Subject: Self-filling tipping shower bucket for our sauna range

Hello,

Our hotel and home sauna customers keep asking for a cold shower to follow the heat. We'd like to sell a tipping shower bucket. It hangs on the wall, fills itself from the mains, and pours over the bather in one go when he pulls from below. We expect to sell 1,500 a year.

Each pour should be at least 12 litres. The bucket must empty completely, come upright by itself and refill untouched. A child should manage the pull, so no more than 40 N to empty it. With its underside 2.1 m above the floor, the pull must hang down to 1.9 m or lower. If the filling ever fails to shut off, the bucket may overflow but must not turn over by itself.

It goes on a solid wall in a washroom, wet and warm for hours and then dry for days. Hotels will tip it up to 50 times a day. Nothing may reach further than 650 mm from the wall, even while it tips. One fitter puts it up, so it should weigh no more than 7 kg dry. The fitter's hose ends in a G1/2 union nut, so we need a male G1/2 inlet. Supply pressure is 0.5 to 8 bar.

People will misuse it. It should carry 800 N in all, water included, and a hard tug of 200 N on the pull.

It should look at home in a traditional wood-lined sauna. Our price allows a factory cost of about 150 euros, with everything except the hose, the wall screws and the plumber's fittings.

Could you send us a proposal?

Regards,
Purchasing, sauna accessories

The designer's answer:

## What the brief settles

The 800 N load, shared equally, gives 400 N at each side of the bucket. In daily use the load is far smaller: about 15 kg of water and 4 kg of bucket, or 95 N a side. The harder demand is balance. The bucket must right itself both full and empty, yet yield to 40 N.

## Options weighed

| Choice | Taken | Rejected, and why |
|---|---|---|
| Return | axis above the water's centre; gravity rights it | low axis with a catch or spring: more parts to wet and wear |
| Timber | cedar, about 370 kg/m³ | oak, about 700: some 10 L of timber would weigh 7 kg, the whole allowance |
| Shell | 18 flat staves | hollowed round staves: more cutting, and no flat seats for fittings |
| Hoops | lapped and spot-welded | bolted tension hoops: can be retightened, but cost more |
| Bracket | arm with strut | arm alone: its screws, 50 mm apart, would take 400 × 308 / 50 = 2.5 kN |
| Filling | float valve riding in the bucket | wall-fixed float dipping into it: in the way when the bucket turns |

## Where to put the axis

The bucket is 340 mm high, 280 mm across the corners at the foot and 360 mm at the rim. Filled to 272 mm above the foot, it holds 15.4 L. The water's centre is then 155 mm up. Its moving surface raises the effective centre by about 29 mm, to 184 mm. The axis goes at 192 mm, just above that. The bottom board is set low, with its floor 20 mm above the foot, to keep the weight down.

This gives an estimated righting torque of 43 N mm a degree when filled. An axis at 220 mm would hold even a brim-full bucket upright, but tipping the empty bucket on to 100 degrees, to shed the last water quickly, would then take about 60 N.

The flare helps the pour: the walls lean 6.6 degrees, so the lower wall drains from 84 degrees on.

## Friction must not hold it askew

The journals are 14 mm and turn in PTFE bushes of 14.5 mm bore. At a friction of 0.1 the filled bucket rests 190 N × 0.1 × 7 mm / 43 = 3 degrees off upright. Steel running in wet wood, at about 0.35, would leave it 11 degrees off.

Each pivot has an M10 tail through a glued-on pad and the stave. With 400 N at the middle of the arm's bush, 15.5 mm from the shoulder, the 10 mm tail sees 400 × 15.5 / 98 = 63 MPa. With the load at the bush's outer end it is 96 MPa, under half the 210 MPa at which 304 stainless yields. With all 800 N on one side it would be 192 MPa, too close to pass before the nut's preload and the notch at the shoulder are reckoned in; if these use up the margin, the tail must be thicker. Washers of 34 mm spread the clamping over the cedar, in seats cut square to the axis because the wall leans.

## A shell that stays tight

The staves are 16 mm thick with glued tongues and grooves. A groove 4 mm deep takes the 8 mm lip of an 18 mm plywood bottom, bedded in elastic sealant. Plywood swells little, and alike both ways.

Two stainless hoops, 23 × 1 mm, are driven up the taper. Each yields at about 23 × 210 = 4.8 kN. Four nails under each hoop stop it slipping down when the wood dries.

## Reach from the wall

The foot's corner sweeps 238 mm about the axis. The axis is 308 mm from the wall plates' faces, and so 336 mm from the wall. That leaves 98 mm behind the bucket and more than 120 mm behind the inlet's end for the hose. The strut spreads the screw pairs on the plate to 168 mm, so the arm's pair takes 400 × 308 / 168 = 0.73 kN.

## Filling and pulling

The bought side-entry valve sits in a rear stave at 308 mm, above the water. Its float lies over the pivot axis, so a lean lets in no more water. Two cheeks on the float straddle the lever's stud and keep it from turning when the bucket tips.

Eighteen staves with two opposite pivots put a joint at the exact front. The eye bolt therefore goes in the stave beside it, 18 mm off that stave's middle, which brings it to about 12 mm from the bucket's centre plane. The chain has 44 links of 14.5 mm, or 638 mm.

## Pieces and processes

At 1,500 a year routers, jigs and a laser pay; press tools for the hoops don't.

| Piece | Material | Process and what it asks |
|---|---|---|
| Staves | cedar | planed board, routed and drilled; one profile for all 18 |
| Pads, arms, struts, plates | cedar | sawn, routed, drilled; grain lengthwise |
| Bottom board | marine plywood | routed; one panel |
| Hoops | stainless 304 | laser-cut curved strip, bent at the corners, spot-welded; a lap that slides to fit |
| Pivots | stainless 304 | turned, threaded, socket broached |
| Bushes | PTFE | turned from rod |
| Badge | PET | stamped |
| Bought | – | valve, chain, eye bolt, gaskets, screws, washers, nuts, nails, dowels |

The cedar and the plywood are stained and lacquered.

## Order of assembly

1. Glue two half shells and close them round the bottom board.
2. Drive on the upper hoop, then the lower, and nail under them.
3. Fit the valve, badge, eye bolt and chain.
4. Glue the pads on.
5. Build each bracket: dowel the strut to the arm, screw the plate on from behind, press in the bush, pass the pivot through and slip its outer washer on the tail.
6. Push each pivot's tail through pad and stave. Inside, add gasket, washer and lock nut, holding the tail by its hexagon socket.

## Check against the brief

| Target | Verdict |
|---|---|
| 12 L a pour | met: 15.4 L, about 15 L at 0.5 bar |
| Empties completely | met: drains from 84 degrees; the chain turns it past 100 |
| Rights itself and refills | to be tested: about 3 degrees off upright, perhaps 6 with sticky bushes at 8 bar |
| Pull up to 40 N | to be tested: estimated 14 N while pouring, under 20 N at 100 degrees |
| Pull down to 1.9 m | met: chain ends at about 1.75 m |
| No turning over if the valve fails | to be tested: expected to lean about 14 degrees and spill |
| 650 mm from the wall | met by the bucket: 336 + 238 = 574 mm; not shown for the chain, which may lash out further until stops end the backward swing |
| 7 kg dry | met: 5.7 kg |
| G1/2 male, 0.5 to 8 bar | met: 20 mm of free thread; valve rated for that range |
| 800 N on the bucket | to be tested: pivots stay below yield with the load shared equally (96 of 210 MPa); a one-sided load is still to be worked out, and end-grain screws and glued wood need proof |
| 200 N tug | to be tested, chain and eye included |
| 50 pours a day; wet and dry spells | to be tested |
| Suits a wood-lined sauna | met: stained cedar with polished hoops |
| 150 euros | not costed: pieces, bought parts and labour must be priced before release; flat staves, welded hoops and a bought valve serve it |

The weak spots, all of them open (the model still lacks both the stops and the changed feed that the first and the last call for):

- **No stop: missed.** Let go at the end of its turn, the bucket swings far back and goes on swinging, and the chain lashes about at head height. Before sale, stops must end the backward swing, and these must be tested. A bar between the brackets won't do: to catch the rim's corner it must stand within 233 mm of the axis, where the foot's corner, sweeping 238 mm, would strike it in every pour. So the bucket needs lugs at its sides that meet stops on the arms. To be worked out are their place, a buffer for the blow (the empty bucket falls back with about 1.3 N m × (1 − cos 118°) = 1.9 J) and the righting torque that lugs above the axis cost.
- **Top-heavy above about 17.6 L.** The float must not be set much higher. If the bucket turns over when the valve is held open, a stave needs an overflow hole below that level.
- **Sensitive to the hose.** 1 N of hose weight on the inlet leans the filled bucket about 4 degrees, so the hose must hang slack and be clipped to the wall. Its length and the clip's place are to be worked out for the whole turn.
- **No hoop tensioner.** Staves that soak through and dry again may slacken the hoops, so the lacquer must be kept sound. Should wet and dry spells loosen them in the test, bolted hoops must take their place.
- **No air gap at the outlet: missed.** The valve's tube ends about 70 mm under the water. The installer must fit a check valve, but alone that is too little to keep stale bucket water out of the mains. Before sale, the feed must be changed so that the water falls in from above the brim or passes another safeguard that EN 1717 allows here. To be worked out are a spout that stays clear of the turning bucket and still shuts off when it is full, or else which other safeguard serves and where it sits.

design.py (build123d, millimetres) builds the pieces and their assembly, and ends with product, the parts list, where each made piece names the folder of its shop programs. Its other words: bodies: what moves as one, the first standing still; joins: how the copies of a body hold; joints: a tree, each at 0 in the pose drawn; after: joints that move first; holds_by: the pair that keeps a setting, or hand, or load; stops: copies that meet at the end of a range; followers: pushed along until they touch; order: each copy with the way it comes from, and how far; show: about six seconds of the product at work; stands: false if it is held, hung or bolted down; mounted: what a wall, door or bench holds; slack: loose by nature, but captive; in_place: wound, tied or threaded where it sits; carries: the load of its use; yearly: how many are made in a year; spec: the ratings, loads, sizes and flows of such a product.

FILE: design.py
"""Tipping shower bucket: a staved bucket between two wall brackets, filled by a float valve and tipped by a chain."""
from math import atan, cos, degrees, radians, sin, sqrt, tan

from build123d import *


# Bucket. Staves are counted anticlockwise from the near pivot; heights are from the foot.
STAVES, STAVE_T = 18, 16
RIM_D, FOOT_D, HEIGHT, RIM_R = 360, 280, 340, 2  # diameters over the corners
PIVOT_STAVES, LAP_STAVE, VALVE_STAVE, EYE_STAVE = (0, 9), 2, 3, 14
TONGUE_W, TONGUE_H, GROOVE_W, GROOVE_H = 4.8, 4, 5, 4.2
CROZE_Z, CROZE_W, CROZE_DEEP = 12, 9.5, 4  # the groove that takes the bottom, from its lower wall up
BOTTOM_T, LIP_T, SWELL_ROOM = 18, 8, 0.5  # set low, so that its weight and the water's right the bucket
BADGE_D, BADGE_T, BADGE_Z = 34, 0.5, 178

# Hoops
HOOP_W, HOOP_R, UPPER_HOOP_Z, LOWER_HOOP_Z = 23, 10, 263, 17
HOOP_T, HOOP_BITE = 1, 0.04  # driven up the taper until they bite into the corners
LAP = 36  # slid to suit the girth of each glued shell, and closed by four spot welds
NAIL_HEAD_D, NAIL_HEAD_H = 7, 2
NAIL_STAVES = (VALVE_STAVE, 7, 12, 16)
NAIL_D, NAIL_L = 1.6, 10  # driven without pilots, once the hoop is home

# Pivots: shoulder bolts through the middle of the pads, whose long heads stand out of the arms
PIVOT_Z, PIVOT_D, BORE_D, PIVOT_OUT, PIVOT_CHAMFER = 192, 18.5, 21, 22, 0.5
PAD_L, PAD_W, PAD_T, PAD_CHAMFER = 90, 50, 16, 2.5
JOURNAL_D = 14  # slim, so that friction can't hold the bucket askew
TAIL_D, TAIL_PITCH, TAIL_L, TAIL_THREAD, TAIL_CHAMFER, TAIL_HOLE = 10, 1.5, 50, 16.5, 1, 10.2  # M10
KEY_AF, KEY_DEEP, KEY_HOLE, KEY_HOLE_DEEP = 5.05, 5, 5.1, 7  # a 5 mm hexagon key holds it while the nut is turned
WASHER_D, WASHER_BORE, WASHER_T = 34, 11, 3  # ISO 7094 M10, one on the pad and one on the gasket inside
SPOT_D, SPOT_DEEP = 36, 2.5  # their seats, square to the axis
GASKET_T, SQUEEZE = 4, 0.2  # it seals on the lacquered seat and the plain part of the tail; the valve has one too
BUSH_D, BUSH_BORE, BUSH_L, THRUST_D, THRUST_T = BORE_D + 0.08, JOURNAL_D + 0.5, 16, 25, 6  # flanged, knurled and pressed in
END_PLAY = 1.5  # at each end of the bush; it takes the swelling of the wet bucket

# Brackets, measured from the pivot: x along the arm, y up
LEAN = 9
BOARD_W, BOARD_T, CHAMFER = 95, 28, 4
CHAMFER_STOP, STOP_R = 21, 5  # the inner chamfers run out short of the crotch between arm and strut
REACH, DROOP, STRUT_ANGLE = 308, 5, 37
ARM_TOP, NOSE_X, NOSE_R = 36, 9, 40
PLATE_L, PLATE_W, PLATE_RISE = 316, 106, 11
WALL_HOLE_D, WALL_HOLE_PITCH = 6.5, (190, 64)
SCREW_D, SCREW_L, SCREW_CLEAR, SCREW_PILOT, PILOT_DEEP = 6, 100, 6.5, 4, 54  # long, for the end grain of a light wood
ARM_SCREW_Y, STRUT_SCREW_Y = (38, -12), (-140, -170)  # up the plate
DOWEL_D, DOWEL_L, DOWEL_DEEP, STRUT_DOWEL_X = 8, 40, 21, (100, 160)

# Float valve, measured from the inside of its stave: z along the shank into the bucket, x up
VALVE_Z, VALVE_HOLE = 308, 22
SHANK_D, SHANK_PITCH, SHANK_L = 20.96, 1.814, 43  # G1/2
FLANGE_D, UNION_D, UNION_Z, UNION_L, FLUTES = 34, 40, 91, 16, 10
VALVE_STEPS = ((SHANK_D, GASKET_T * (1 - SQUEEZE)), (FLANGE_D, 8), (14, 78), (27, UNION_Z), (UNION_D, UNION_Z + UNION_L), (30, 111))  # diameter, end
FULCRUM_X, FULCRUM_Z, PIN_D, LUG_W, PRESS_Z, LEVER_Y = 5.5, 115, 3, 13.6, 120, 14.5
FIN = ((8, 12), (35, 19), (58, 13), (78, 5))
FORK = ((112, 2), (117, -6), (123, -6), (124, 9), (120, 6), (116, 9), (112, 8))
LEVER = ((122, 4), (113, 20), (106, 23), (71, 19), (67, 10), (48, 0), (48, -6), (73, 0), (76, 13), (88, 16), (108, 16), (113, 4))
SEAT_Z, SEAT_D, LIFT, CHAMBER_END = 88, 3, 1, 108
OUTLET_Z, OUTLET_D, OUTLET_WALL = 107, 12, 1.5
FLOAT_D, FLOAT_H, FLOAT_WALL = 90, 30, 1.2
FLOAT_X, FLOAT_RISE = -54, 13.5  # set to shut at 15.4 litres, where the bucket still rights itself
FLOAT_Z = 152  # over the pivot axis, so that a lean lets in no more water
SLEEVE_UP, SLEEVE_DOWN, SLEEVE_BORE = 15, 65, OUTLET_D + 0.6  # the float slides on the outlet tube
TAB_L, TAB_W, TAB_T = 114, 38, 2.5  # from the float's middle to under the lever's stud
STUD_Z, STUD_D, LEVER_SWING = 55, 4, 11.8
CHEEK_L, CHEEK_H, CHEEK_GAP = 22, 18, STUD_D + 1  # two cheeks on the tab straddle the stud, so that the float can't turn on its tube
BACKNUT_AF, BACKNUT_H = 27, 7

# Chain
EYE_Z, EYE_Y, HOOK_ANGLE = 292, 18, 30
EYE_R, EYE_WIRE, EYE_OUT = 6.2, 4.4, 8
EYE_D, EYE_PITCH, EYE_L, EYE_HOLE = 5, 0.8, 25, 5.2  # M5, above the water
EYE_WASHER_D, EYE_WASHER_BORE, EYE_WASHER_T = 15, 5.3, 2  # DIN 7349 M5
LINK_PITCH, LINK_W, LINK_WIRE = 14.5, 9, 2
LINKS = 44
LOOP = {1: 9, 7: 11, 8: 14, 9: 42, 10: 57, 11: 27, 15: 17}  # link: degrees by which it turns from the one before
OVER_RIM = {23: 60, 24: 54, 25: 59}
TIP = 118  # here the hanging chain points at the axis; the bucket is empty from 84 degrees on

PITCH = 360 / STAVES
HALF = radians(PITCH / 2)
FLARE = (RIM_D - FOOT_D) / 2 / HEIGHT
TAPER = atan(FLARE * cos(HALF))
SLOPE = radians(STRUT_ANGLE)
HOOPS = (UPPER_HOOP_Z, LOWER_HOOP_Z)
DRAPE = LOOP | OVER_RIM
ABOVE = (Align.CENTER, Align.CENTER, Align.MIN)
BELOW = (Align.CENTER, Align.CENTER, Align.MAX)
FLIP = Rot(180, 0, 0)


def flat_r(z, out=0):
    """From the bucket's axis to a stave's outer face at height z, or to a plane `out` beyond it."""
    return FOOT_D / 2 * cos(HALF) + z * tan(TAPER) + out / cos(TAPER)


def joint_r(z):
    """From the bucket's axis to the middle of a stave joint."""
    return flat_r(z, -STAVE_T / 2) / cos(HALF)


def on_face(z, y=0, out=0):
    """A place on a stave's outer face, at the bucket's height z."""
    return Pos(z / cos(TAPER), y, out)


def on_pivot(r):
    """A place on the pivot axis, r from the middle of the bucket, in a stave's axes."""
    return STAVE.inverse() * Pos(r, 0, PIVOT_Z) * Rot(0, 90, 0)


def to_root(edge):
    """Where a line along the x axis of `edge` meets the wall plate."""
    return Plane(ROOT).intersect(edge.x_axis)


STAVE = Pos(flat_r(0), 0, 0) * Rot(0, degrees(TAPER) - 90, 0) * FLIP  # a stave's axes: x up its outer face, z outward
CROZE_R = flat_r(CROZE_Z + CROZE_W / 2, CROZE_DEEP - STAVE_T)
BOTTOM_R = (CROZE_R - SWELL_ROOM) / cos(HALF)
REBATE_R = BOTTOM_R - 2 * CROZE_DEEP
HOOP_GAP = HOOP_R * (1 - cos(HALF)) - HOOP_BITE
NAILS = [on_face(z - NAIL_D / 2) for z in HOOPS]  # right under each hoop
GASKET_SEAT = flat_r(PIVOT_Z, -STAVE_T) + SPOT_DEEP
NUT_SEAT = GASKET_SEAT - GASKET_T * (1 - SQUEEZE) - WASHER_T
PAD_FACE = flat_r(PIVOT_Z, PAD_T)
PAD = Pos(on_pivot(PAD_FACE).position)
SHOULDER = PAD_FACE - SPOT_DEEP + WASHER_T
ARM_FACE = SHOULDER + END_PLAY + THRUST_T
JOURNAL_L = THRUST_T + BUSH_L + 2 * END_PLAY
PIVOT_L = END_PLAY + THRUST_T + BOARD_T + PIVOT_OUT

ARM_LOW = ARM_TOP - BOARD_W
BROW = (NOSE_X - sqrt(NOSE_R**2 - ARM_TOP**2), ARM_TOP)
CHIN = (NOSE_X - NOSE_R * sin(SLOPE), -NOSE_R * cos(SLOPE))
STRUT = Pos(CHIN[0] + (CHIN[1] - ARM_LOW) / tan(SLOPE), ARM_LOW) * Rot(0, 0, -STRUT_ANGLE)  # the strut's axes: x down its lower edge
CROTCH = Pos(BOARD_W / tan(SLOPE), BOARD_W)  # on the strut
ARM_STOP = Pos((STRUT * CROTCH).position) * Pos(CHAMFER_STOP, -STOP_R)
STRUT_STOP = CROTCH * Pos(CHAMFER_STOP, STOP_R)
ROOT = Rot(0, 0, -DROOP) * Plane.YZ.offset(REACH).location  # the wall plate's face: x up, z toward the wall
CROWN, HEEL = to_root(Pos(*BROW)), to_root(STRUT)
PLATE_Y = Plane(ROOT).to_local_coords((CROWN + HEEL) / 2).X
PLATE_SCREWS = [Pos(y - PLATE_Y, 0) * FLIP for y in ARM_SCREW_Y + STRUT_SCREW_Y]
ARM_PILOTS = [ROOT * Pos(y, 0) for y in ARM_SCREW_Y]
ARM_DOWELS = [Pos(x, ARM_LOW) * Rot(90, 0, 0) for x in STRUT_DOWEL_X]
STRUT_PILOTS = [STRUT.inverse() * ROOT * Pos(y, 0) for y in STRUT_SCREW_Y]
STRUT_DOWELS = [STRUT.inverse() * dowel * FLIP for dowel in ARM_DOWELS]
OUTLET = Pos(0, 0, OUTLET_Z) * Rot(0, -90, 0)  # in the valve: z down the tube


def make_stave():
    middle, left, right = (Plane(STAVE.inverse() * Rot(90, a, 0)) for a in (0, -PITCH / 2, PITCH / 2))
    with BuildPart() as stave:
        with BuildSketch(middle) as section:
            Polygon((flat_r(0), 0), (flat_r(HEIGHT), HEIGHT), (flat_r(HEIGHT, -STAVE_T), HEIGHT), (flat_r(0, -STAVE_T), 0), align=None)
            fillet(section.vertices().group_by(Axis.Y)[-1], RIM_R)
            with Locations((CROZE_R, CROZE_Z)):
                Rectangle(STAVE_T, CROZE_W, align=(Align.MAX, Align.MIN), mode=Mode.SUBTRACT)
        extrude(amount=RIM_D * sin(HALF), both=True)
        split(bisect_by=left, keep=Keep.BOTTOM)
        split(bisect_by=right, keep=Keep.TOP)
        for flank, w, h, mode in ((left, TONGUE_W, TONGUE_H, Mode.ADD), (right, GROOVE_W, GROOVE_H, Mode.SUBTRACT)):
            with BuildSketch(flank):
                Polygon(*[(joint_r(z) + side * w / 2, z) for side, z in ((-1, 0), (1, 0), (1, HEIGHT), (-1, HEIGHT))], align=None)
            extrude(amount=h, mode=mode)
    return stave.part


def make_pivot_stave():
    with BuildPart() as stave:
        add(make_stave())
        with Locations(on_pivot(GASKET_SEAT - SPOT_DEEP) * FLIP):
            CounterBoreHole(TAIL_HOLE / 2, SPOT_D / 2, SPOT_DEEP)
    return stave.part


def make_valve_stave():
    with BuildPart() as stave:
        add(make_stave())
        with Locations(on_face(VALVE_Z)):
            Hole(VALVE_HOLE / 2)
    return stave.part


def make_eye_stave():
    with BuildPart() as stave:
        add(make_stave())
        with Locations(on_face(EYE_Z, EYE_Y)):
            Hole(EYE_HOLE / 2)
    return stave.part


def make_bottom_board():
    """Underside up; its edge is rebated to a lip that lies in the croze."""
    with BuildPart() as board:
        for r, thick in ((BOTTOM_R, LIP_T), (REBATE_R, BOTTOM_T)):
            with BuildSketch():
                RegularPolygon(r, STAVES)
            extrude(amount=thick)
    return board.part


def hoop_corners(z, out):
    """The strip's line at height z, `out` from its inner face. At the lap it rides on itself."""
    flats = [flat_r(z, out + gap) for gap in (*[HOOP_GAP] * STAVES, HOOP_GAP + HOOP_T + 0.02)]
    corners = [Vector(a, (b - a * cos(2 * HALF)) / sin(2 * HALF)).rotate(Axis.Z, k * PITCH) for k, (a, b) in enumerate(zip(flats, flats[1:]))]
    return [Vector(flats[0], -LAP / 2), *corners, Vector(flats[-1], LAP / 2)]


def hoop(z):
    with BuildPart() as band:
        for rise in (0, HOOP_W * cos(TAPER)):
            inner, outer = hoop_corners(z + rise, 0), hoop_corners(z + rise, HOOP_T)
            with BuildSketch(Plane.XY.offset(rise)):
                with BuildLine():
                    FilletPolyline(*inner, radius=HOOP_R)
                    FilletPolyline(*outer, radius=HOOP_R + HOOP_T)
                    Line(inner[0], outer[0])
                    Line(inner[-1], outer[-1])
                make_face()
        loft(ruled=True)
    return band.part


def make_upper_hoop():
    return hoop(UPPER_HOOP_Z)


def make_lower_hoop():
    return hoop(LOWER_HOOP_Z)


def make_pad():
    with BuildPart() as pad:
        Box(PAD_L, PAD_W, PAD_T, align=BELOW)
        chamfer(pad.edges().group_by(Axis.Z)[-1], PAD_CHAMFER)
        with Locations(Rot(0, degrees(TAPER), 0)):
            CounterBoreHole(TAIL_HOLE / 2, SPOT_D / 2, SPOT_DEEP)
    return pad.part


def make_pivot():
    with BuildPart() as pivot:
        with Locations((0, 0, JOURNAL_L)):
            Cylinder(PIVOT_D / 2, PIVOT_L - JOURNAL_L, align=ABOVE)
        chamfer(pivot.edges().filter_by(GeomType.CIRCLE), PIVOT_CHAMFER)
        Cylinder(JOURNAL_D / 2, JOURNAL_L, align=ABOVE)
        Cylinder(TAIL_D / 2, TAIL_L, align=BELOW)
        chamfer(pivot.edges().sort_by(Axis.Z)[0], TAIL_CHAMFER)
        with Locations(Pos(0, 0, -TAIL_L) * FLIP):
            Hole(KEY_HOLE / 2, KEY_HOLE_DEEP)
        with BuildSketch(Plane.XY.offset(-TAIL_L)):
            RegularPolygon(KEY_AF / 2, 6, major_radius=False)
        extrude(amount=KEY_DEEP, mode=Mode.SUBTRACT)
    return pivot.part


def make_bush():
    with BuildPart() as bush:
        Cylinder(BUSH_D / 2, BUSH_L, align=ABOVE)
        chamfer(bush.edges().sort_by(Axis.Z)[-1], PIVOT_CHAMFER)
        Cylinder(THRUST_D / 2, THRUST_T, align=BELOW)
        Hole(BUSH_BORE / 2)
    return bush.part


def make_badge():
    with BuildPart() as badge:
        Cylinder(BADGE_D / 2, BADGE_T, align=ABOVE)
    return badge.part


def stopped_chamfers():
    """What the cutter takes from both faces of a board, along x from where it stops."""
    with BuildPart() as cuts:
        with BuildSketch(Plane.XY.offset(BOARD_T / 2), -Plane.XY.offset(-BOARD_T / 2)):
            SlotCenterPoint((REACH / 2, 0), (0, 0), 2 * (STOP_R + CHAMFER))
        extrude(amount=-CHAMFER - 1, taper=45)
    return cuts.part


def make_arm():
    with BuildPart() as arm:
        with BuildSketch():
            with BuildLine():
                Polyline(CHIN, (STRUT * Pos(2 * REACH, 0)).position, (2 * REACH, ARM_TOP), BROW)
                RadiusArc(CHIN, BROW, NOSE_R)
            make_face()
        extrude(amount=BOARD_T / 2 - CHAMFER)
        extrude(arm.faces().sort_by(Axis.Z)[-1], amount=CHAMFER, taper=45)
        mirror(about=Plane.XY)
        split(bisect_by=Plane(ROOT), keep=Keep.BOTTOM)
        split(bisect_by=Plane.ZX.offset(ARM_LOW))
        add(ARM_STOP * stopped_chamfers(), mode=Mode.SUBTRACT)
        Hole(BORE_D / 2)
        with Locations(*ARM_PILOTS):
            Hole(SCREW_PILOT / 2, PILOT_DEEP)
        with Locations(*ARM_DOWELS):
            Hole(DOWEL_D / 2, DOWEL_DEEP)
    return arm.part


def make_strut():
    with BuildPart() as strut:
        Box(3 * REACH, BOARD_W, BOARD_T, align=(Align.CENTER, Align.MIN, Align.CENTER))
        chamfer(strut.edges().filter_by(Axis.X).group_by(Axis.Y)[0], CHAMFER)
        add(STRUT_STOP * stopped_chamfers(), mode=Mode.SUBTRACT)
        for mitre in (STRUT_DOWELS[0], STRUT_PILOTS[0]):
            split(bisect_by=Plane(mitre), keep=Keep.BOTTOM)
        with Locations(*STRUT_PILOTS):
            Hole(SCREW_PILOT / 2, PILOT_DEEP)
        with Locations(*STRUT_DOWELS):
            Hole(DOWEL_D / 2, DOWEL_DEEP)
    return strut.part


def make_wall_plate():
    x, y = PLATE_L / 2 - PLATE_RISE, PLATE_W / 2
    with BuildPart() as plate:
        with BuildSketch():
            with BuildLine():
                for end in (1, -1):
                    ThreePointArc((end * x, -y), (end * PLATE_L / 2, 0), (end * x, y))
                    Line((-x, end * y), (x, end * y))
            make_face()
        extrude(amount=BOARD_T)
        chamfer(plate.edges().group_by(Axis.Z)[-1], CHAMFER)
        with Locations((0, 0, BOARD_T)), GridLocations(*WALL_HOLE_PITCH, 2, 2):
            CounterSinkHole(WALL_HOLE_D / 2, SCREW_D, counter_sink_angle=90)
        with Locations(*PLATE_SCREWS):
            CounterSinkHole(SCREW_CLEAR / 2, SCREW_D, counter_sink_angle=90)
    return plate.part


# Bought parts
def turned(*profile):
    with BuildPart() as part:
        with BuildSketch(Plane.XZ):
            Polygon(*profile, align=None)
        revolve()
    return part.part


def ring(outside, bore, thick):
    with BuildPart() as washer:
        Cylinder(outside / 2, thick, align=ABOVE)
        Hole(bore / 2)
    return washer.part


def dome(d, high):
    r = (d * d / 4 + high * high) / (2 * high)
    with BuildPart() as head:
        with Locations((0, 0, high - r)):
            Sphere(r)
        split(bisect_by=Plane.XY)
    return head.part


def make_wood_screw(d, length):
    return turned((0, 0), (0, -length), (0.2, -length), (d / 2, 1.2 * d - length), (d / 2, -d / 2), (d, 0))


def make_dowel():
    with BuildPart() as dowel:
        Cylinder((DOWEL_D - 0.1) / 2, DOWEL_L)
        chamfer(dowel.edges().filter_by(GeomType.CIRCLE), 1)
    return dowel.part


def make_nail():
    with BuildPart() as nail:
        add(turned((0, 0), (0, -NAIL_L), (0.1, -NAIL_L), (NAIL_D / 2, NAIL_D - NAIL_L), (NAIL_D / 2, 0)))
        add(dome(NAIL_HEAD_D, NAIL_HEAD_H))
    return nail.part


def make_lock_nut(d, flats, hex_high, high):
    with BuildPart() as nut:
        with BuildSketch():
            RegularPolygon(flats / 2, 6, major_radius=False)
        extrude(amount=hex_high)
        Cylinder(0.95 * flats / 2, high, align=ABOVE)
        fillet(nut.edges().sort_by(Axis.Z)[-1], 0.12 * d)
        Hole(d / 2)
    return nut.part


def make_eye_bolt():
    with BuildPart() as eye:
        add(turned((0, -EYE_L), (EYE_D / 2, -EYE_L), (EYE_D / 2, -0.5), (2, EYE_OUT - EYE_R), (0, EYE_OUT - EYE_R)))
        with Locations((0, 0, EYE_OUT)):
            Torus(EYE_R, EYE_WIRE / 2, rotation=(0, -90, 0))
    return eye.part


def make_chain_link():
    with BuildSketch(Plane.XZ) as oval:
        with Locations((0, (LINK_PITCH + LINK_WIRE) / 2)):
            SlotOverall(LINK_PITCH + LINK_WIRE, LINK_W - LINK_WIRE, rotation=90)
    path = oval.sketch.wire()
    with BuildPart() as link:
        with BuildSketch(Plane(path @ 0, z_dir=path % 0)):
            Circle(LINK_WIRE / 2)
        sweep(path=path)
    return link.part


def make_valve_body():
    with BuildPart() as body:
        start = -SHANK_L
        for d, end in VALVE_STEPS:  # shank, flange, tube, head, union nut, cap
            with Locations((0, 0, start)):
                Cylinder(d / 2, end - start, align=ABOVE)
            start = end
        chamfer(body.edges().sort_by(Axis.Z)[0], 1)
        with Locations((0, 0, UNION_Z)), PolarLocations(UNION_D / 2 + 4.5, FLUTES, 180 / FLUTES):
            Cylinder(6, UNION_L, align=ABOVE, mode=Mode.SUBTRACT)
        with BuildSketch(Plane.ZX):
            with BuildLine():
                Spline(*FIN)
                Polyline(FIN[-1], (FIN[-1][0], 0), (FIN[0][0], 0), FIN[0])
            make_face()
            mirror(about=Plane.XZ)
        extrude(amount=1.2, both=True)
        with Locations((2, 0, FULCRUM_Z + 2.5)):  # lug for the lever
            Box(14, LUG_W, 8, align=BELOW)
        with Locations(Pos(FULCRUM_X, 0, FULCRUM_Z) * Rot(90, 0, 0)):
            Hole(PIN_D / 2)
        r, bore, end = OUTLET_D / 2, OUTLET_D / 2 - OUTLET_WALL, SLEEVE_DOWN - FLOAT_X  # outlet tube, with a bead on which the float rests
        add(OUTLET * turned((0, 0), (r, 0), (r, end), (r + OUTLET_WALL, end), (r, end + 3), (0, end + 3)))
        add(OUTLET * turned((0, r), (bore, r), (bore, end + 3), (0, end + 3)), mode=Mode.SUBTRACT)
        add(turned((0, -SHANK_L), (5, -SHANK_L), (5, 76), (SEAT_D / 2, 80), (SEAT_D / 2, SEAT_Z), (3, SEAT_Z), (4, 81), (10, 81),
                   (10, CHAMBER_END), (2.1, CHAMBER_END), (2.1, PRESS_Z), (0, PRESS_Z)), mode=Mode.SUBTRACT)
    return body.part


def make_valve_plunger():
    with BuildPart() as plunger:
        add(turned((0, SEAT_Z + LIFT), (4, SEAT_Z + LIFT), (4, CHAMBER_END), (2, CHAMBER_END), (2, PRESS_Z), (0, PRESS_Z)))
        fillet(plunger.edges().sort_by(Axis.Z)[-1], 1.9)
    return plunger.part

def make_valve_lever():
    with BuildPart() as lever:
        with BuildSketch(Plane.ZX.offset(LEVER_Y)):  # its back presses the plunger
            Polygon(*FORK, align=None)
        extrude(amount=-LEVER_Y - LUG_W / 2 - 3)
        with Locations((0, 0, PRESS_Z)):
            Box(UNION_D, LUG_W + 0.4, UNION_L, align=BELOW, mode=Mode.SUBTRACT)
        with Locations((FULCRUM_X, 0, FULCRUM_Z)):
            Cylinder(PIN_D / 2 - 0.1, LUG_W + 9, rotation=(90, 0, 0))
        with BuildSketch(Plane.ZX.offset(LEVER_Y)) as arm:  # rests on the union nut when the bucket is empty
            Polygon(*LEVER, align=None)
            fillet(arm.vertices().sort_by(Axis.Y)[-3:], 4)
        extrude(amount=2.5, both=True)
        with Locations(Pos(0, LEVER_Y, STUD_Z) * Rot(0, -90, 0)):
            Cylinder(STUD_D / 2, -FLOAT_X, align=ABOVE)
        fillet(lever.edges().sort_by(Axis.X)[0], STUD_D / 2 - 0.1)
    return lever.part

def make_valve_float():
    """An open-bottomed cup, upside down, with a sleeve for the outlet tube."""
    with BuildPart() as cup:
        with Locations((FLOAT_Z - OUTLET_Z, 0)):
            Box(TAB_L, TAB_W, TAB_T, align=(Align.MAX, Align.CENTER, Align.MIN))
            Cylinder(FLOAT_D / 2, FLOAT_H, align=ABOVE)
            with Locations((0, 0, FLOAT_H)):
                Hole(FLOAT_D / 2 - FLOAT_WALL, FLOAT_H - FLOAT_WALL)
            with Locations((-TAB_L, LEVER_Y)), GridLocations(0, CHEEK_GAP + FLOAT_WALL, 1, 2):
                Box(CHEEK_L, FLOAT_WALL, CHEEK_H, align=(Align.MIN, Align.CENTER, Align.MAX))
        with Locations((0, 0, SLEEVE_DOWN)):
            Cylinder(SLEEVE_BORE / 2 + FLOAT_WALL, SLEEVE_DOWN + SLEEVE_UP, align=BELOW)
            Hole(SLEEVE_BORE / 2)
    return cup.part


def make_backnut():
    with BuildPart() as nut:
        Cylinder(FLANGE_D / 2, 2, align=ABOVE)
        with BuildSketch():
            RegularPolygon(BACKNUT_AF / 2, 6, major_radius=False)
        extrude(amount=BACKNUT_H)
        Hole(SHANK_D / 2)
    return nut.part


# Places in the product
RING = [Rot(0, 0, k * PITCH - 90) * STAVE for k in range(STAVES)]
PLAIN = [k for k in range(STAVES) if k not in (*PIVOT_STAVES, VALVE_STAVE, EYE_STAVE)]
SIDES = [RING[k] for k in PIVOT_STAVES]
BRACKETS = [Pos(0, side * (ARM_FACE + BOARD_T / 2), PIVOT_Z) * Rot(90, 0, LEAN + DROOP) for side in (-1, 1)]
PLATES = [bracket * ROOT * Pos(PLATE_Y, 0, BOARD_T) * FLIP for bracket in BRACKETS]
VALVE = RING[VALVE_STAVE] * on_face(VALVE_Z, 0, -STAVE_T) * FLIP
EYE = RING[EYE_STAVE] * on_face(EYE_Z, EYE_Y)
HOOK = (EYE * Pos(0, 0, EYE_OUT) * Rot(-HOOK_ANGLE, 0, 0) * Pos(0, 0, EYE_R)).position


def drape():
    place, links, wires = Pos(HOOK) * Pos(0, 0, (EYE_WIRE + LINK_WIRE) / 2) * Rot(180, 0, PITCH / 2), [], []
    for i in range(LINKS):
        axis = Axis.Y if i in OVER_RIM else Axis.X
        to_wire = Pos(0, 0, LINK_WIRE if i % 2 != (i in OVER_RIM) else 0)
        wires.append(axis.located(place * to_wire))
        place = place * to_wire * Location((0, 0, 0), axis.direction, DRAPE.get(i, 0)) * to_wire.inverse()
        links.append(place * Rot(0, 0, 90 * i))
        place = place * Pos(0, 0, LINK_PITCH)
    return links, wires


CHAIN, WIRES = drape()

if __name__ == "__main__":
    stave, pivot_stave, pad, pivot = make_stave(), make_pivot_stave(), make_pad(), make_pivot()
    arm, strut, plate, dowel, link = make_arm(), make_strut(), make_wall_plate(), make_dowel(), make_chain_link()
    screw, washer = make_wood_screw(SCREW_D, SCREW_L), ring(WASHER_D, WASHER_BORE, WASHER_T)
    assembly = Compound(children=[
        *[p * plate for p in PLATES],  # Wall plate
        *[b * arm for b in BRACKETS],  # Arm
        *[b * STRUT * strut for b in BRACKETS],  # Strut
        *[b * at * dowel for b in BRACKETS for at in ARM_DOWELS],  # Dowel
        *[p * at * screw for p in PLATES for at in PLATE_SCREWS],  # Bracket screw
        *[RING[k] * stave for k in PLAIN],  # Stave
        *[s * pivot_stave for s in SIDES],  # Pivot stave
        RING[VALVE_STAVE] * make_valve_stave(),  # Valve stave-1
        RING[EYE_STAVE] * make_eye_stave(),  # Eye stave-1
        Pos(0, 0, CROZE_Z + LIP_T) * FLIP * make_bottom_board(),  # Bottom board-1
        Pos(0, 0, UPPER_HOOP_Z) * Rot(0, 0, LAP_STAVE * PITCH - 90) * make_upper_hoop(),  # Upper hoop-1
        Pos(0, 0, LOWER_HOOP_Z) * Rot(0, 0, LAP_STAVE * PITCH - 90) * make_lower_hoop(),  # Lower hoop-1
        *[RING[k] * at * Pos(0, 0, HOOP_GAP + HOOP_T) * make_nail() for at in NAILS for k in NAIL_STAVES],  # Nail
        *[s * PAD * pad for s in SIDES],  # Pad
        *[s * on_pivot(SHOULDER) * pivot for s in SIDES],  # Pivot
        *[s * on_pivot(ARM_FACE) * make_bush() for s in SIDES],  # Bush
        *[s * on_pivot(r) * washer for s in SIDES for r in (SHOULDER - WASHER_T, NUT_SEAT)],  # Washer
        *[s * on_pivot(GASKET_SEAT) * FLIP * ring(WASHER_D, TAIL_D, GASKET_T) for s in SIDES],  # Pivot gasket
        *[s * on_pivot(NUT_SEAT) * FLIP * make_lock_nut(TAIL_D, flats=16, hex_high=8.4, high=11.4) for s in SIDES],  # Pivot nut
        VALVE * make_valve_body(),  # Valve body-1
        VALVE * make_valve_plunger(),  # Valve plunger-1
        VALVE * make_valve_lever(),  # Valve lever-1
        VALVE * Pos(FLOAT_X, 0, 0) * OUTLET * make_valve_float(),  # Valve float-1
        VALVE * ring(FLANGE_D, SHANK_D, GASKET_T),  # Valve gasket-1
        RING[VALVE_STAVE] * on_face(VALVE_Z) * make_backnut(),  # Backnut-1
        RING[EYE_STAVE] * on_face(BADGE_Z) * make_badge(),  # Badge-1
        EYE * make_eye_bolt(),  # Eye bolt-1
        EYE * Pos(0, 0, -STAVE_T) * FLIP * ring(EYE_WASHER_D, EYE_WASHER_BORE, EYE_WASHER_T),  # Eye washer-1
        EYE * Pos(0, 0, -STAVE_T - EYE_WASHER_T) * FLIP * make_lock_nut(EYE_D, flats=8, hex_high=4.7, high=6.2),  # Lock nut-1
        *[at * link for at in CHAIN],  # Chain link
    ])


def copies(piece, *numbers):
    return [f"{piece}-{n}" for n in numbers]


def thread(d, pitch, start, end, male=True):
    return [{"male": male, "d": d, "pitch": pitch, "from": [0, 0, start], "to": [0, 0, end]}]


def put(names, place, travel):
    """A step of assembly along the z axis of `place`, from below if the travel is negative."""
    return {"put": names, "from": place.z_axis.direction * (travel / abs(travel)), "travel": abs(travel)}


def half_shell(first):
    return {"group": f"half {first}", "steps": [put([SHELL[k]], Rot(90, (k - 0.5) * PITCH - 90, 0), -20) for k in range(first, first + STAVES // 2)]}


def fit_bracket(n):
    below, behind, axis = BRACKETS[n - 1] * ARM_DOWELS[0], BRACKETS[n - 1] * ROOT, SIDES[n - 1] * on_pivot(0)
    steps = [{"put": [f"Arm-{n}"]}, put(copies("Dowel", 2 * n - 1, 2 * n), below, 30), put([f"Strut-{n}"], below, 30),
             put([f"Wall plate-{n}"], behind, 30), put(copies("Bracket screw", *range(4 * n - 3, 4 * n + 1)), behind, SCREW_L + 10),
             put([f"Bush-{n}"], axis, -30), put([f"Pivot-{n}"], axis, 100), put([f"Washer-{2 * n - 1}"], axis, -60)]
    return [put([f"Pad-{n}"], SIDES[n - 1], 20), {"group": f"bracket {n}", "steps": steps}, put([f"@bracket {n}"], axis, 70),
            *[put([name], axis, -30) for name in (f"Pivot gasket-{n}", f"Washer-{2 * n}", f"Pivot nut-{n}")]]


KINDS = {"Stave": PLAIN, "Pivot stave": PIVOT_STAVES, "Valve stave": [VALVE_STAVE], "Eye stave": [EYE_STAVE]}
SHELL = {k: f"{kind}-{n}" for kind, places in KINDS.items() for n, k in enumerate(places, 1)}
RUNS = dict(zip([0, *DRAPE], [*DRAPE, LINKS]))  # straight runs of the chain, from link to link
LIFTED = {f"link {i}": -angle for i, angle in OVER_RIM.items()}
HANGING = {f"link {i}": -angle for i, angle in DRAPE.items()}
FILL_VALVE = "side-entry cistern float valve G1/2, 0.5 to 8 bar"
STAINLESS = {"material": "stainless steel 304", "finish": "stainless steel"}
WHITE = {"material": "acetal (POM)", "finish": "white plastic"}

product = {
    "name": "Tipping shower bucket",
    "yearly": 1500,
    "pieces": {
        # stained walnut and lacquered
        **{name: {"folder": name.lower().replace(" ", "_"), "material": "cedar", "finish": "walnut"} for name in (*KINDS, "Pad", "Arm", "Strut", "Wall plate")},
        "Bottom board": {"folder": "bottom_board", "material": "plywood", "finish": "walnut"},  # marine grade, its edge sealed
        "Upper hoop": {"folder": "upper_hoop", **STAINLESS, "finish": "polished stainless steel"},
        "Lower hoop": {"folder": "lower_hoop", **STAINLESS, "finish": "polished stainless steel"},
        "Pivot": {"folder": "pivot", **STAINLESS, "threads": thread(TAIL_D, TAIL_PITCH, -TAIL_L, TAIL_THREAD - TAIL_L)},
        "Bush": {"folder": "bush", "material": "PTFE", "finish": "white plastic"},
        "Badge": {"folder": "badge", "material": "PET", "finish": "#e6d3a3 plastic"},
        "Dowel": {"bought": f"fluted beech dowel {DOWEL_D} x {DOWEL_L}", "material": "beech", "finish": "beech"},
        "Bracket screw": {"bought": f"WOOD {SCREW_D}x{SCREW_L}", **STAINLESS},
        "Nail": {"bought": f"brass dome-head nail {NAIL_D} x {NAIL_L}", "material": "brass C260", "finish": "brass"},
        "Washer": {"bought": f"timber washer ISO 7094 M{TAIL_D}", **STAINLESS},
        "Pivot gasket": {"bought": f"EPDM sealing washer {TAIL_D} x {WASHER_D} x {GASKET_T}", "material": "rubber EPDM", "finish": "black rubber"},
        "Pivot nut": {"bought": f"ISO10511 M{TAIL_D}", **STAINLESS},
        "Valve body": {"bought": FILL_VALVE, **WHITE, "threads": thread(SHANK_D, SHANK_PITCH, -SHANK_L, 0)},
        "Valve plunger": {"bought": FILL_VALVE, **WHITE},
        "Valve lever": {"bought": FILL_VALVE, **WHITE, "finish": "#d8281e plastic"},
        "Valve float": {"bought": FILL_VALVE, **WHITE, "material": "PP"},
        "Valve gasket": {"bought": "silicone tank gasket for G1/2", **WHITE, "material": "silicone"},
        "Backnut": {"bought": "flanged backnut G1/2", **WHITE, "threads": thread(SHANK_D, SHANK_PITCH, 0, BACKNUT_H, male=False)},
        "Eye bolt": {"bought": f"wire eye bolt M{EYE_D} x {EYE_L}, A2-70", **STAINLESS, "threads": thread(EYE_D, EYE_PITCH, -EYE_D, -EYE_L)},
        "Eye washer": {"bought": f"thick washer DIN 7349 M{EYE_D}", **STAINLESS},
        "Lock nut": {"bought": f"ISO10511 M{EYE_D}", **STAINLESS},
        "Chain link": {"bought": f"welded link chain {LINK_WIRE} x {LINK_PITCH}", **STAINLESS},
    },
    "bodies": {
        "brackets": copies("Wall plate", 1, 2),
        "bucket": [*SHELL.values(), "Bottom board-1", *copies("Nail", *range(1, 9)), *copies("Washer", 1, 2, 3, 4),
                   *[f"{piece}-{n}" for piece in ("Pad", "Pivot", "Pivot gasket", "Pivot nut") for n in (1, 2)],
                   "Upper hoop-1", "Lower hoop-1", "Valve body-1", "Valve gasket-1", "Backnut-1", "Badge-1", "Eye bolt-1", "Eye washer-1", "Lock nut-1"],
        "float": ["Valve float-1"],
        "lever": ["Valve lever-1"],
        "plunger": ["Valve plunger-1"],
        # every link swings freely; a straight run moves as one
        **{f"chain {end}": copies("Chain link", *range(start + 1, end + 1)) for start, end in RUNS.items()},
    },
    # All glue is waterproof. The hoops grip the whole ring of staves by its taper, and the nails keep them up.
    # The pivot nuts are drawn up until the gaskets have given a fifth. The eye bolt is bedded in sealant
    "joins": [
        *[[SHELL[k], SHELL[(k + 1) % STAVES], "glue"] for k in range(STAVES)],
        # the lip lies on the croze's lower wall, and elastic sealant fills the room over and behind it
        *[["Bottom board-1", name, "glue"] for name in SHELL.values()],
        *[[f"Dowel-{2 * n - d}", f"{piece}-{n}", "glue"] for n in (1, 2) for d in (0, 1) for piece in ("Arm", "Strut")],
        *[[f"{a}-{n}", f"{b}-{n}", "glue"] for n in (1, 2)
          for a, b in (("Arm", "Strut"), ("Arm", "Wall plate"), ("Strut", "Wall plate"), ("Pad", "Pivot stave"))],
        *[[f"Bush-{n}", f"Arm-{n}", "press"] for n in (1, 2)],
        ["Badge-1", "Eye stave-1", "glue"],
        *[[*copies("Chain link", i, i + 1), "linked"] for i in range(LINKS) if i not in RUNS],
    ],
    "joints": [
        # no stop, so no range: the chain turns it from 0 to TIP, and its own weight brings it back
        {"name": "tip", "type": "hinge", "on": "brackets", "moves": "bucket", "at": [0, 0, PIVOT_Z], "axis": [0, -1, 0], "holds_by": "hand"},
        {"name": "float", "type": "slide", "on": "bucket", "moves": "float", "at": (VALVE * Pos(FLOAT_X, 0, OUTLET_Z)).position,
         "axis": VALVE.x_axis.direction, "range": [0, FLOAT_RISE], "holds_by": "load"},
        {"name": "lever", "type": "hinge", "on": "bucket", "moves": "lever", "at": (VALVE * Pos(FULCRUM_X, 0, FULCRUM_Z)).position,
         "axis": -VALVE.y_axis.direction, "range": [0, LEVER_SWING]},
        {"name": "plunger", "type": "slide", "on": "bucket", "moves": "plunger", "at": (VALVE * Pos(0, 0, PRESS_Z)).position,
         "axis": -VALVE.z_axis.direction, "range": [0, LIFT]},
        {"name": "eye", "type": "hinge", "on": "bucket", "moves": "chain 1", "at": HOOK, "axis": [0, 1, 0], "range": [0, TIP], "slack": True, "after": HANGING},
        *[{"name": f"link {i}", "type": "hinge", "on": f"chain {i}", "moves": f"chain {RUNS[i]}", "at": WIRES[i].position, "axis": WIRES[i].direction,
           "slack": True, "after": LIFTED if i in LOOP else {}} for i in DRAPE],
    ],
    "stops": [*[{"joint": name, "at": 0, "between": [f"Valve {name}-1", "Valve body-1"]} for name in ("float", "lever", "plunger")],
              {"joint": "plunger", "at": LIFT, "between": ["Valve plunger-1", "Valve body-1"]}],
    "followers": [{"joint": "lever", "between": ["Valve lever-1", "Valve float-1"], "toward": -1},
                  {"joint": "plunger", "between": ["Valve plunger-1", "Valve lever-1"], "toward": -1}],  # the water pushes it off its seat
    "order": [
        half_shell(0), half_shell(STAVES // 2), {"put": ["Bottom board-1"]},
        *[put([f"@half {k}"], RING[k + STAVES // 4] * on_pivot(0), 200) for k in (0, STAVES // 2)],
        put(["Upper hoop-1"], Pos(), -HEIGHT), put(["Lower hoop-1"], Pos(), -HEIGHT),
        *[put(copies("Nail", n, n + len(NAIL_STAVES)), RING[k], 20) for n, k in enumerate(NAIL_STAVES, 1)],
        {"group": "valve", "steps": [{"put": ["Valve body-1", "Valve plunger-1", "Valve lever-1", "Valve float-1"]}, put(["Valve gasket-1"], VALVE, -60)]},
        put(["@valve"], VALVE, 60), put(["Backnut-1"], VALVE, -40),
        put(["Badge-1", "Eye bolt-1"], EYE, 30), put(["Eye washer-1"], EYE, -20), put(["Lock nut-1"], EYE, -20),
        # the chain comes as one welded length; its end link is threaded on the eye, which is then squeezed shut
        *[{"put": [f"Chain link-{i + 1}"], "in_place": "threaded"} for i in range(LINKS)],
        *fit_bracket(1), *fit_bracket(2),
    ],
    "show": [
        {"move": {"float": FLOAT_RISE, **LIFTED}, "seconds": 0.8},
        {"move": HANGING, "seconds": 0.8},
        {"move": {"tip": TIP, "eye": TIP}, "seconds": 1.6},
        {"move": {"float": 0}, "seconds": 0.6},
        {"move": {"tip": 0, "eye": 0}, "seconds": 1.4},
        {"move": {"float": FLOAT_RISE}, "seconds": 1},
    ],
    "stands": False,
    "mounted": copies("Wall plate", 1, 2),
    "carries": [{"on": ["Bottom board-1"], "newtons": 210}],  # full to the brim
    "spec": {
        "grams": 5700,  # dry
        "mates": [["Valve body-1", "G1/2"]],
        "loads": [*[{"on": pin, "newtons": 400, "way": [0, 0, -1]} for pin in copies("Pivot", 1, 2)],
                  {"on": "Eye bolt-1", "newtons": 60, "way": [0, 0, -1], "at": HOOK},  # upright, the bucket gives way to the pull
                  {"on": "Eye bolt-1", "newtons": 200, "way": Vector(0, 0, -1).rotate(Axis.Y, TIP), "at": HOOK}],  # a hard pull at the end of the turn
        "flows": [{"of": "water", "bar": 8, "bore": SEAT_D, "open": {"float": 0}, "shut": {"float": FLOAT_RISE},
                   "in": (VALVE * Pos(0, 0, 15 - SHANK_L)).position, "out": (VALVE * Pos(FLOAT_X, 0, OUTLET_Z)).position}],
    },
}
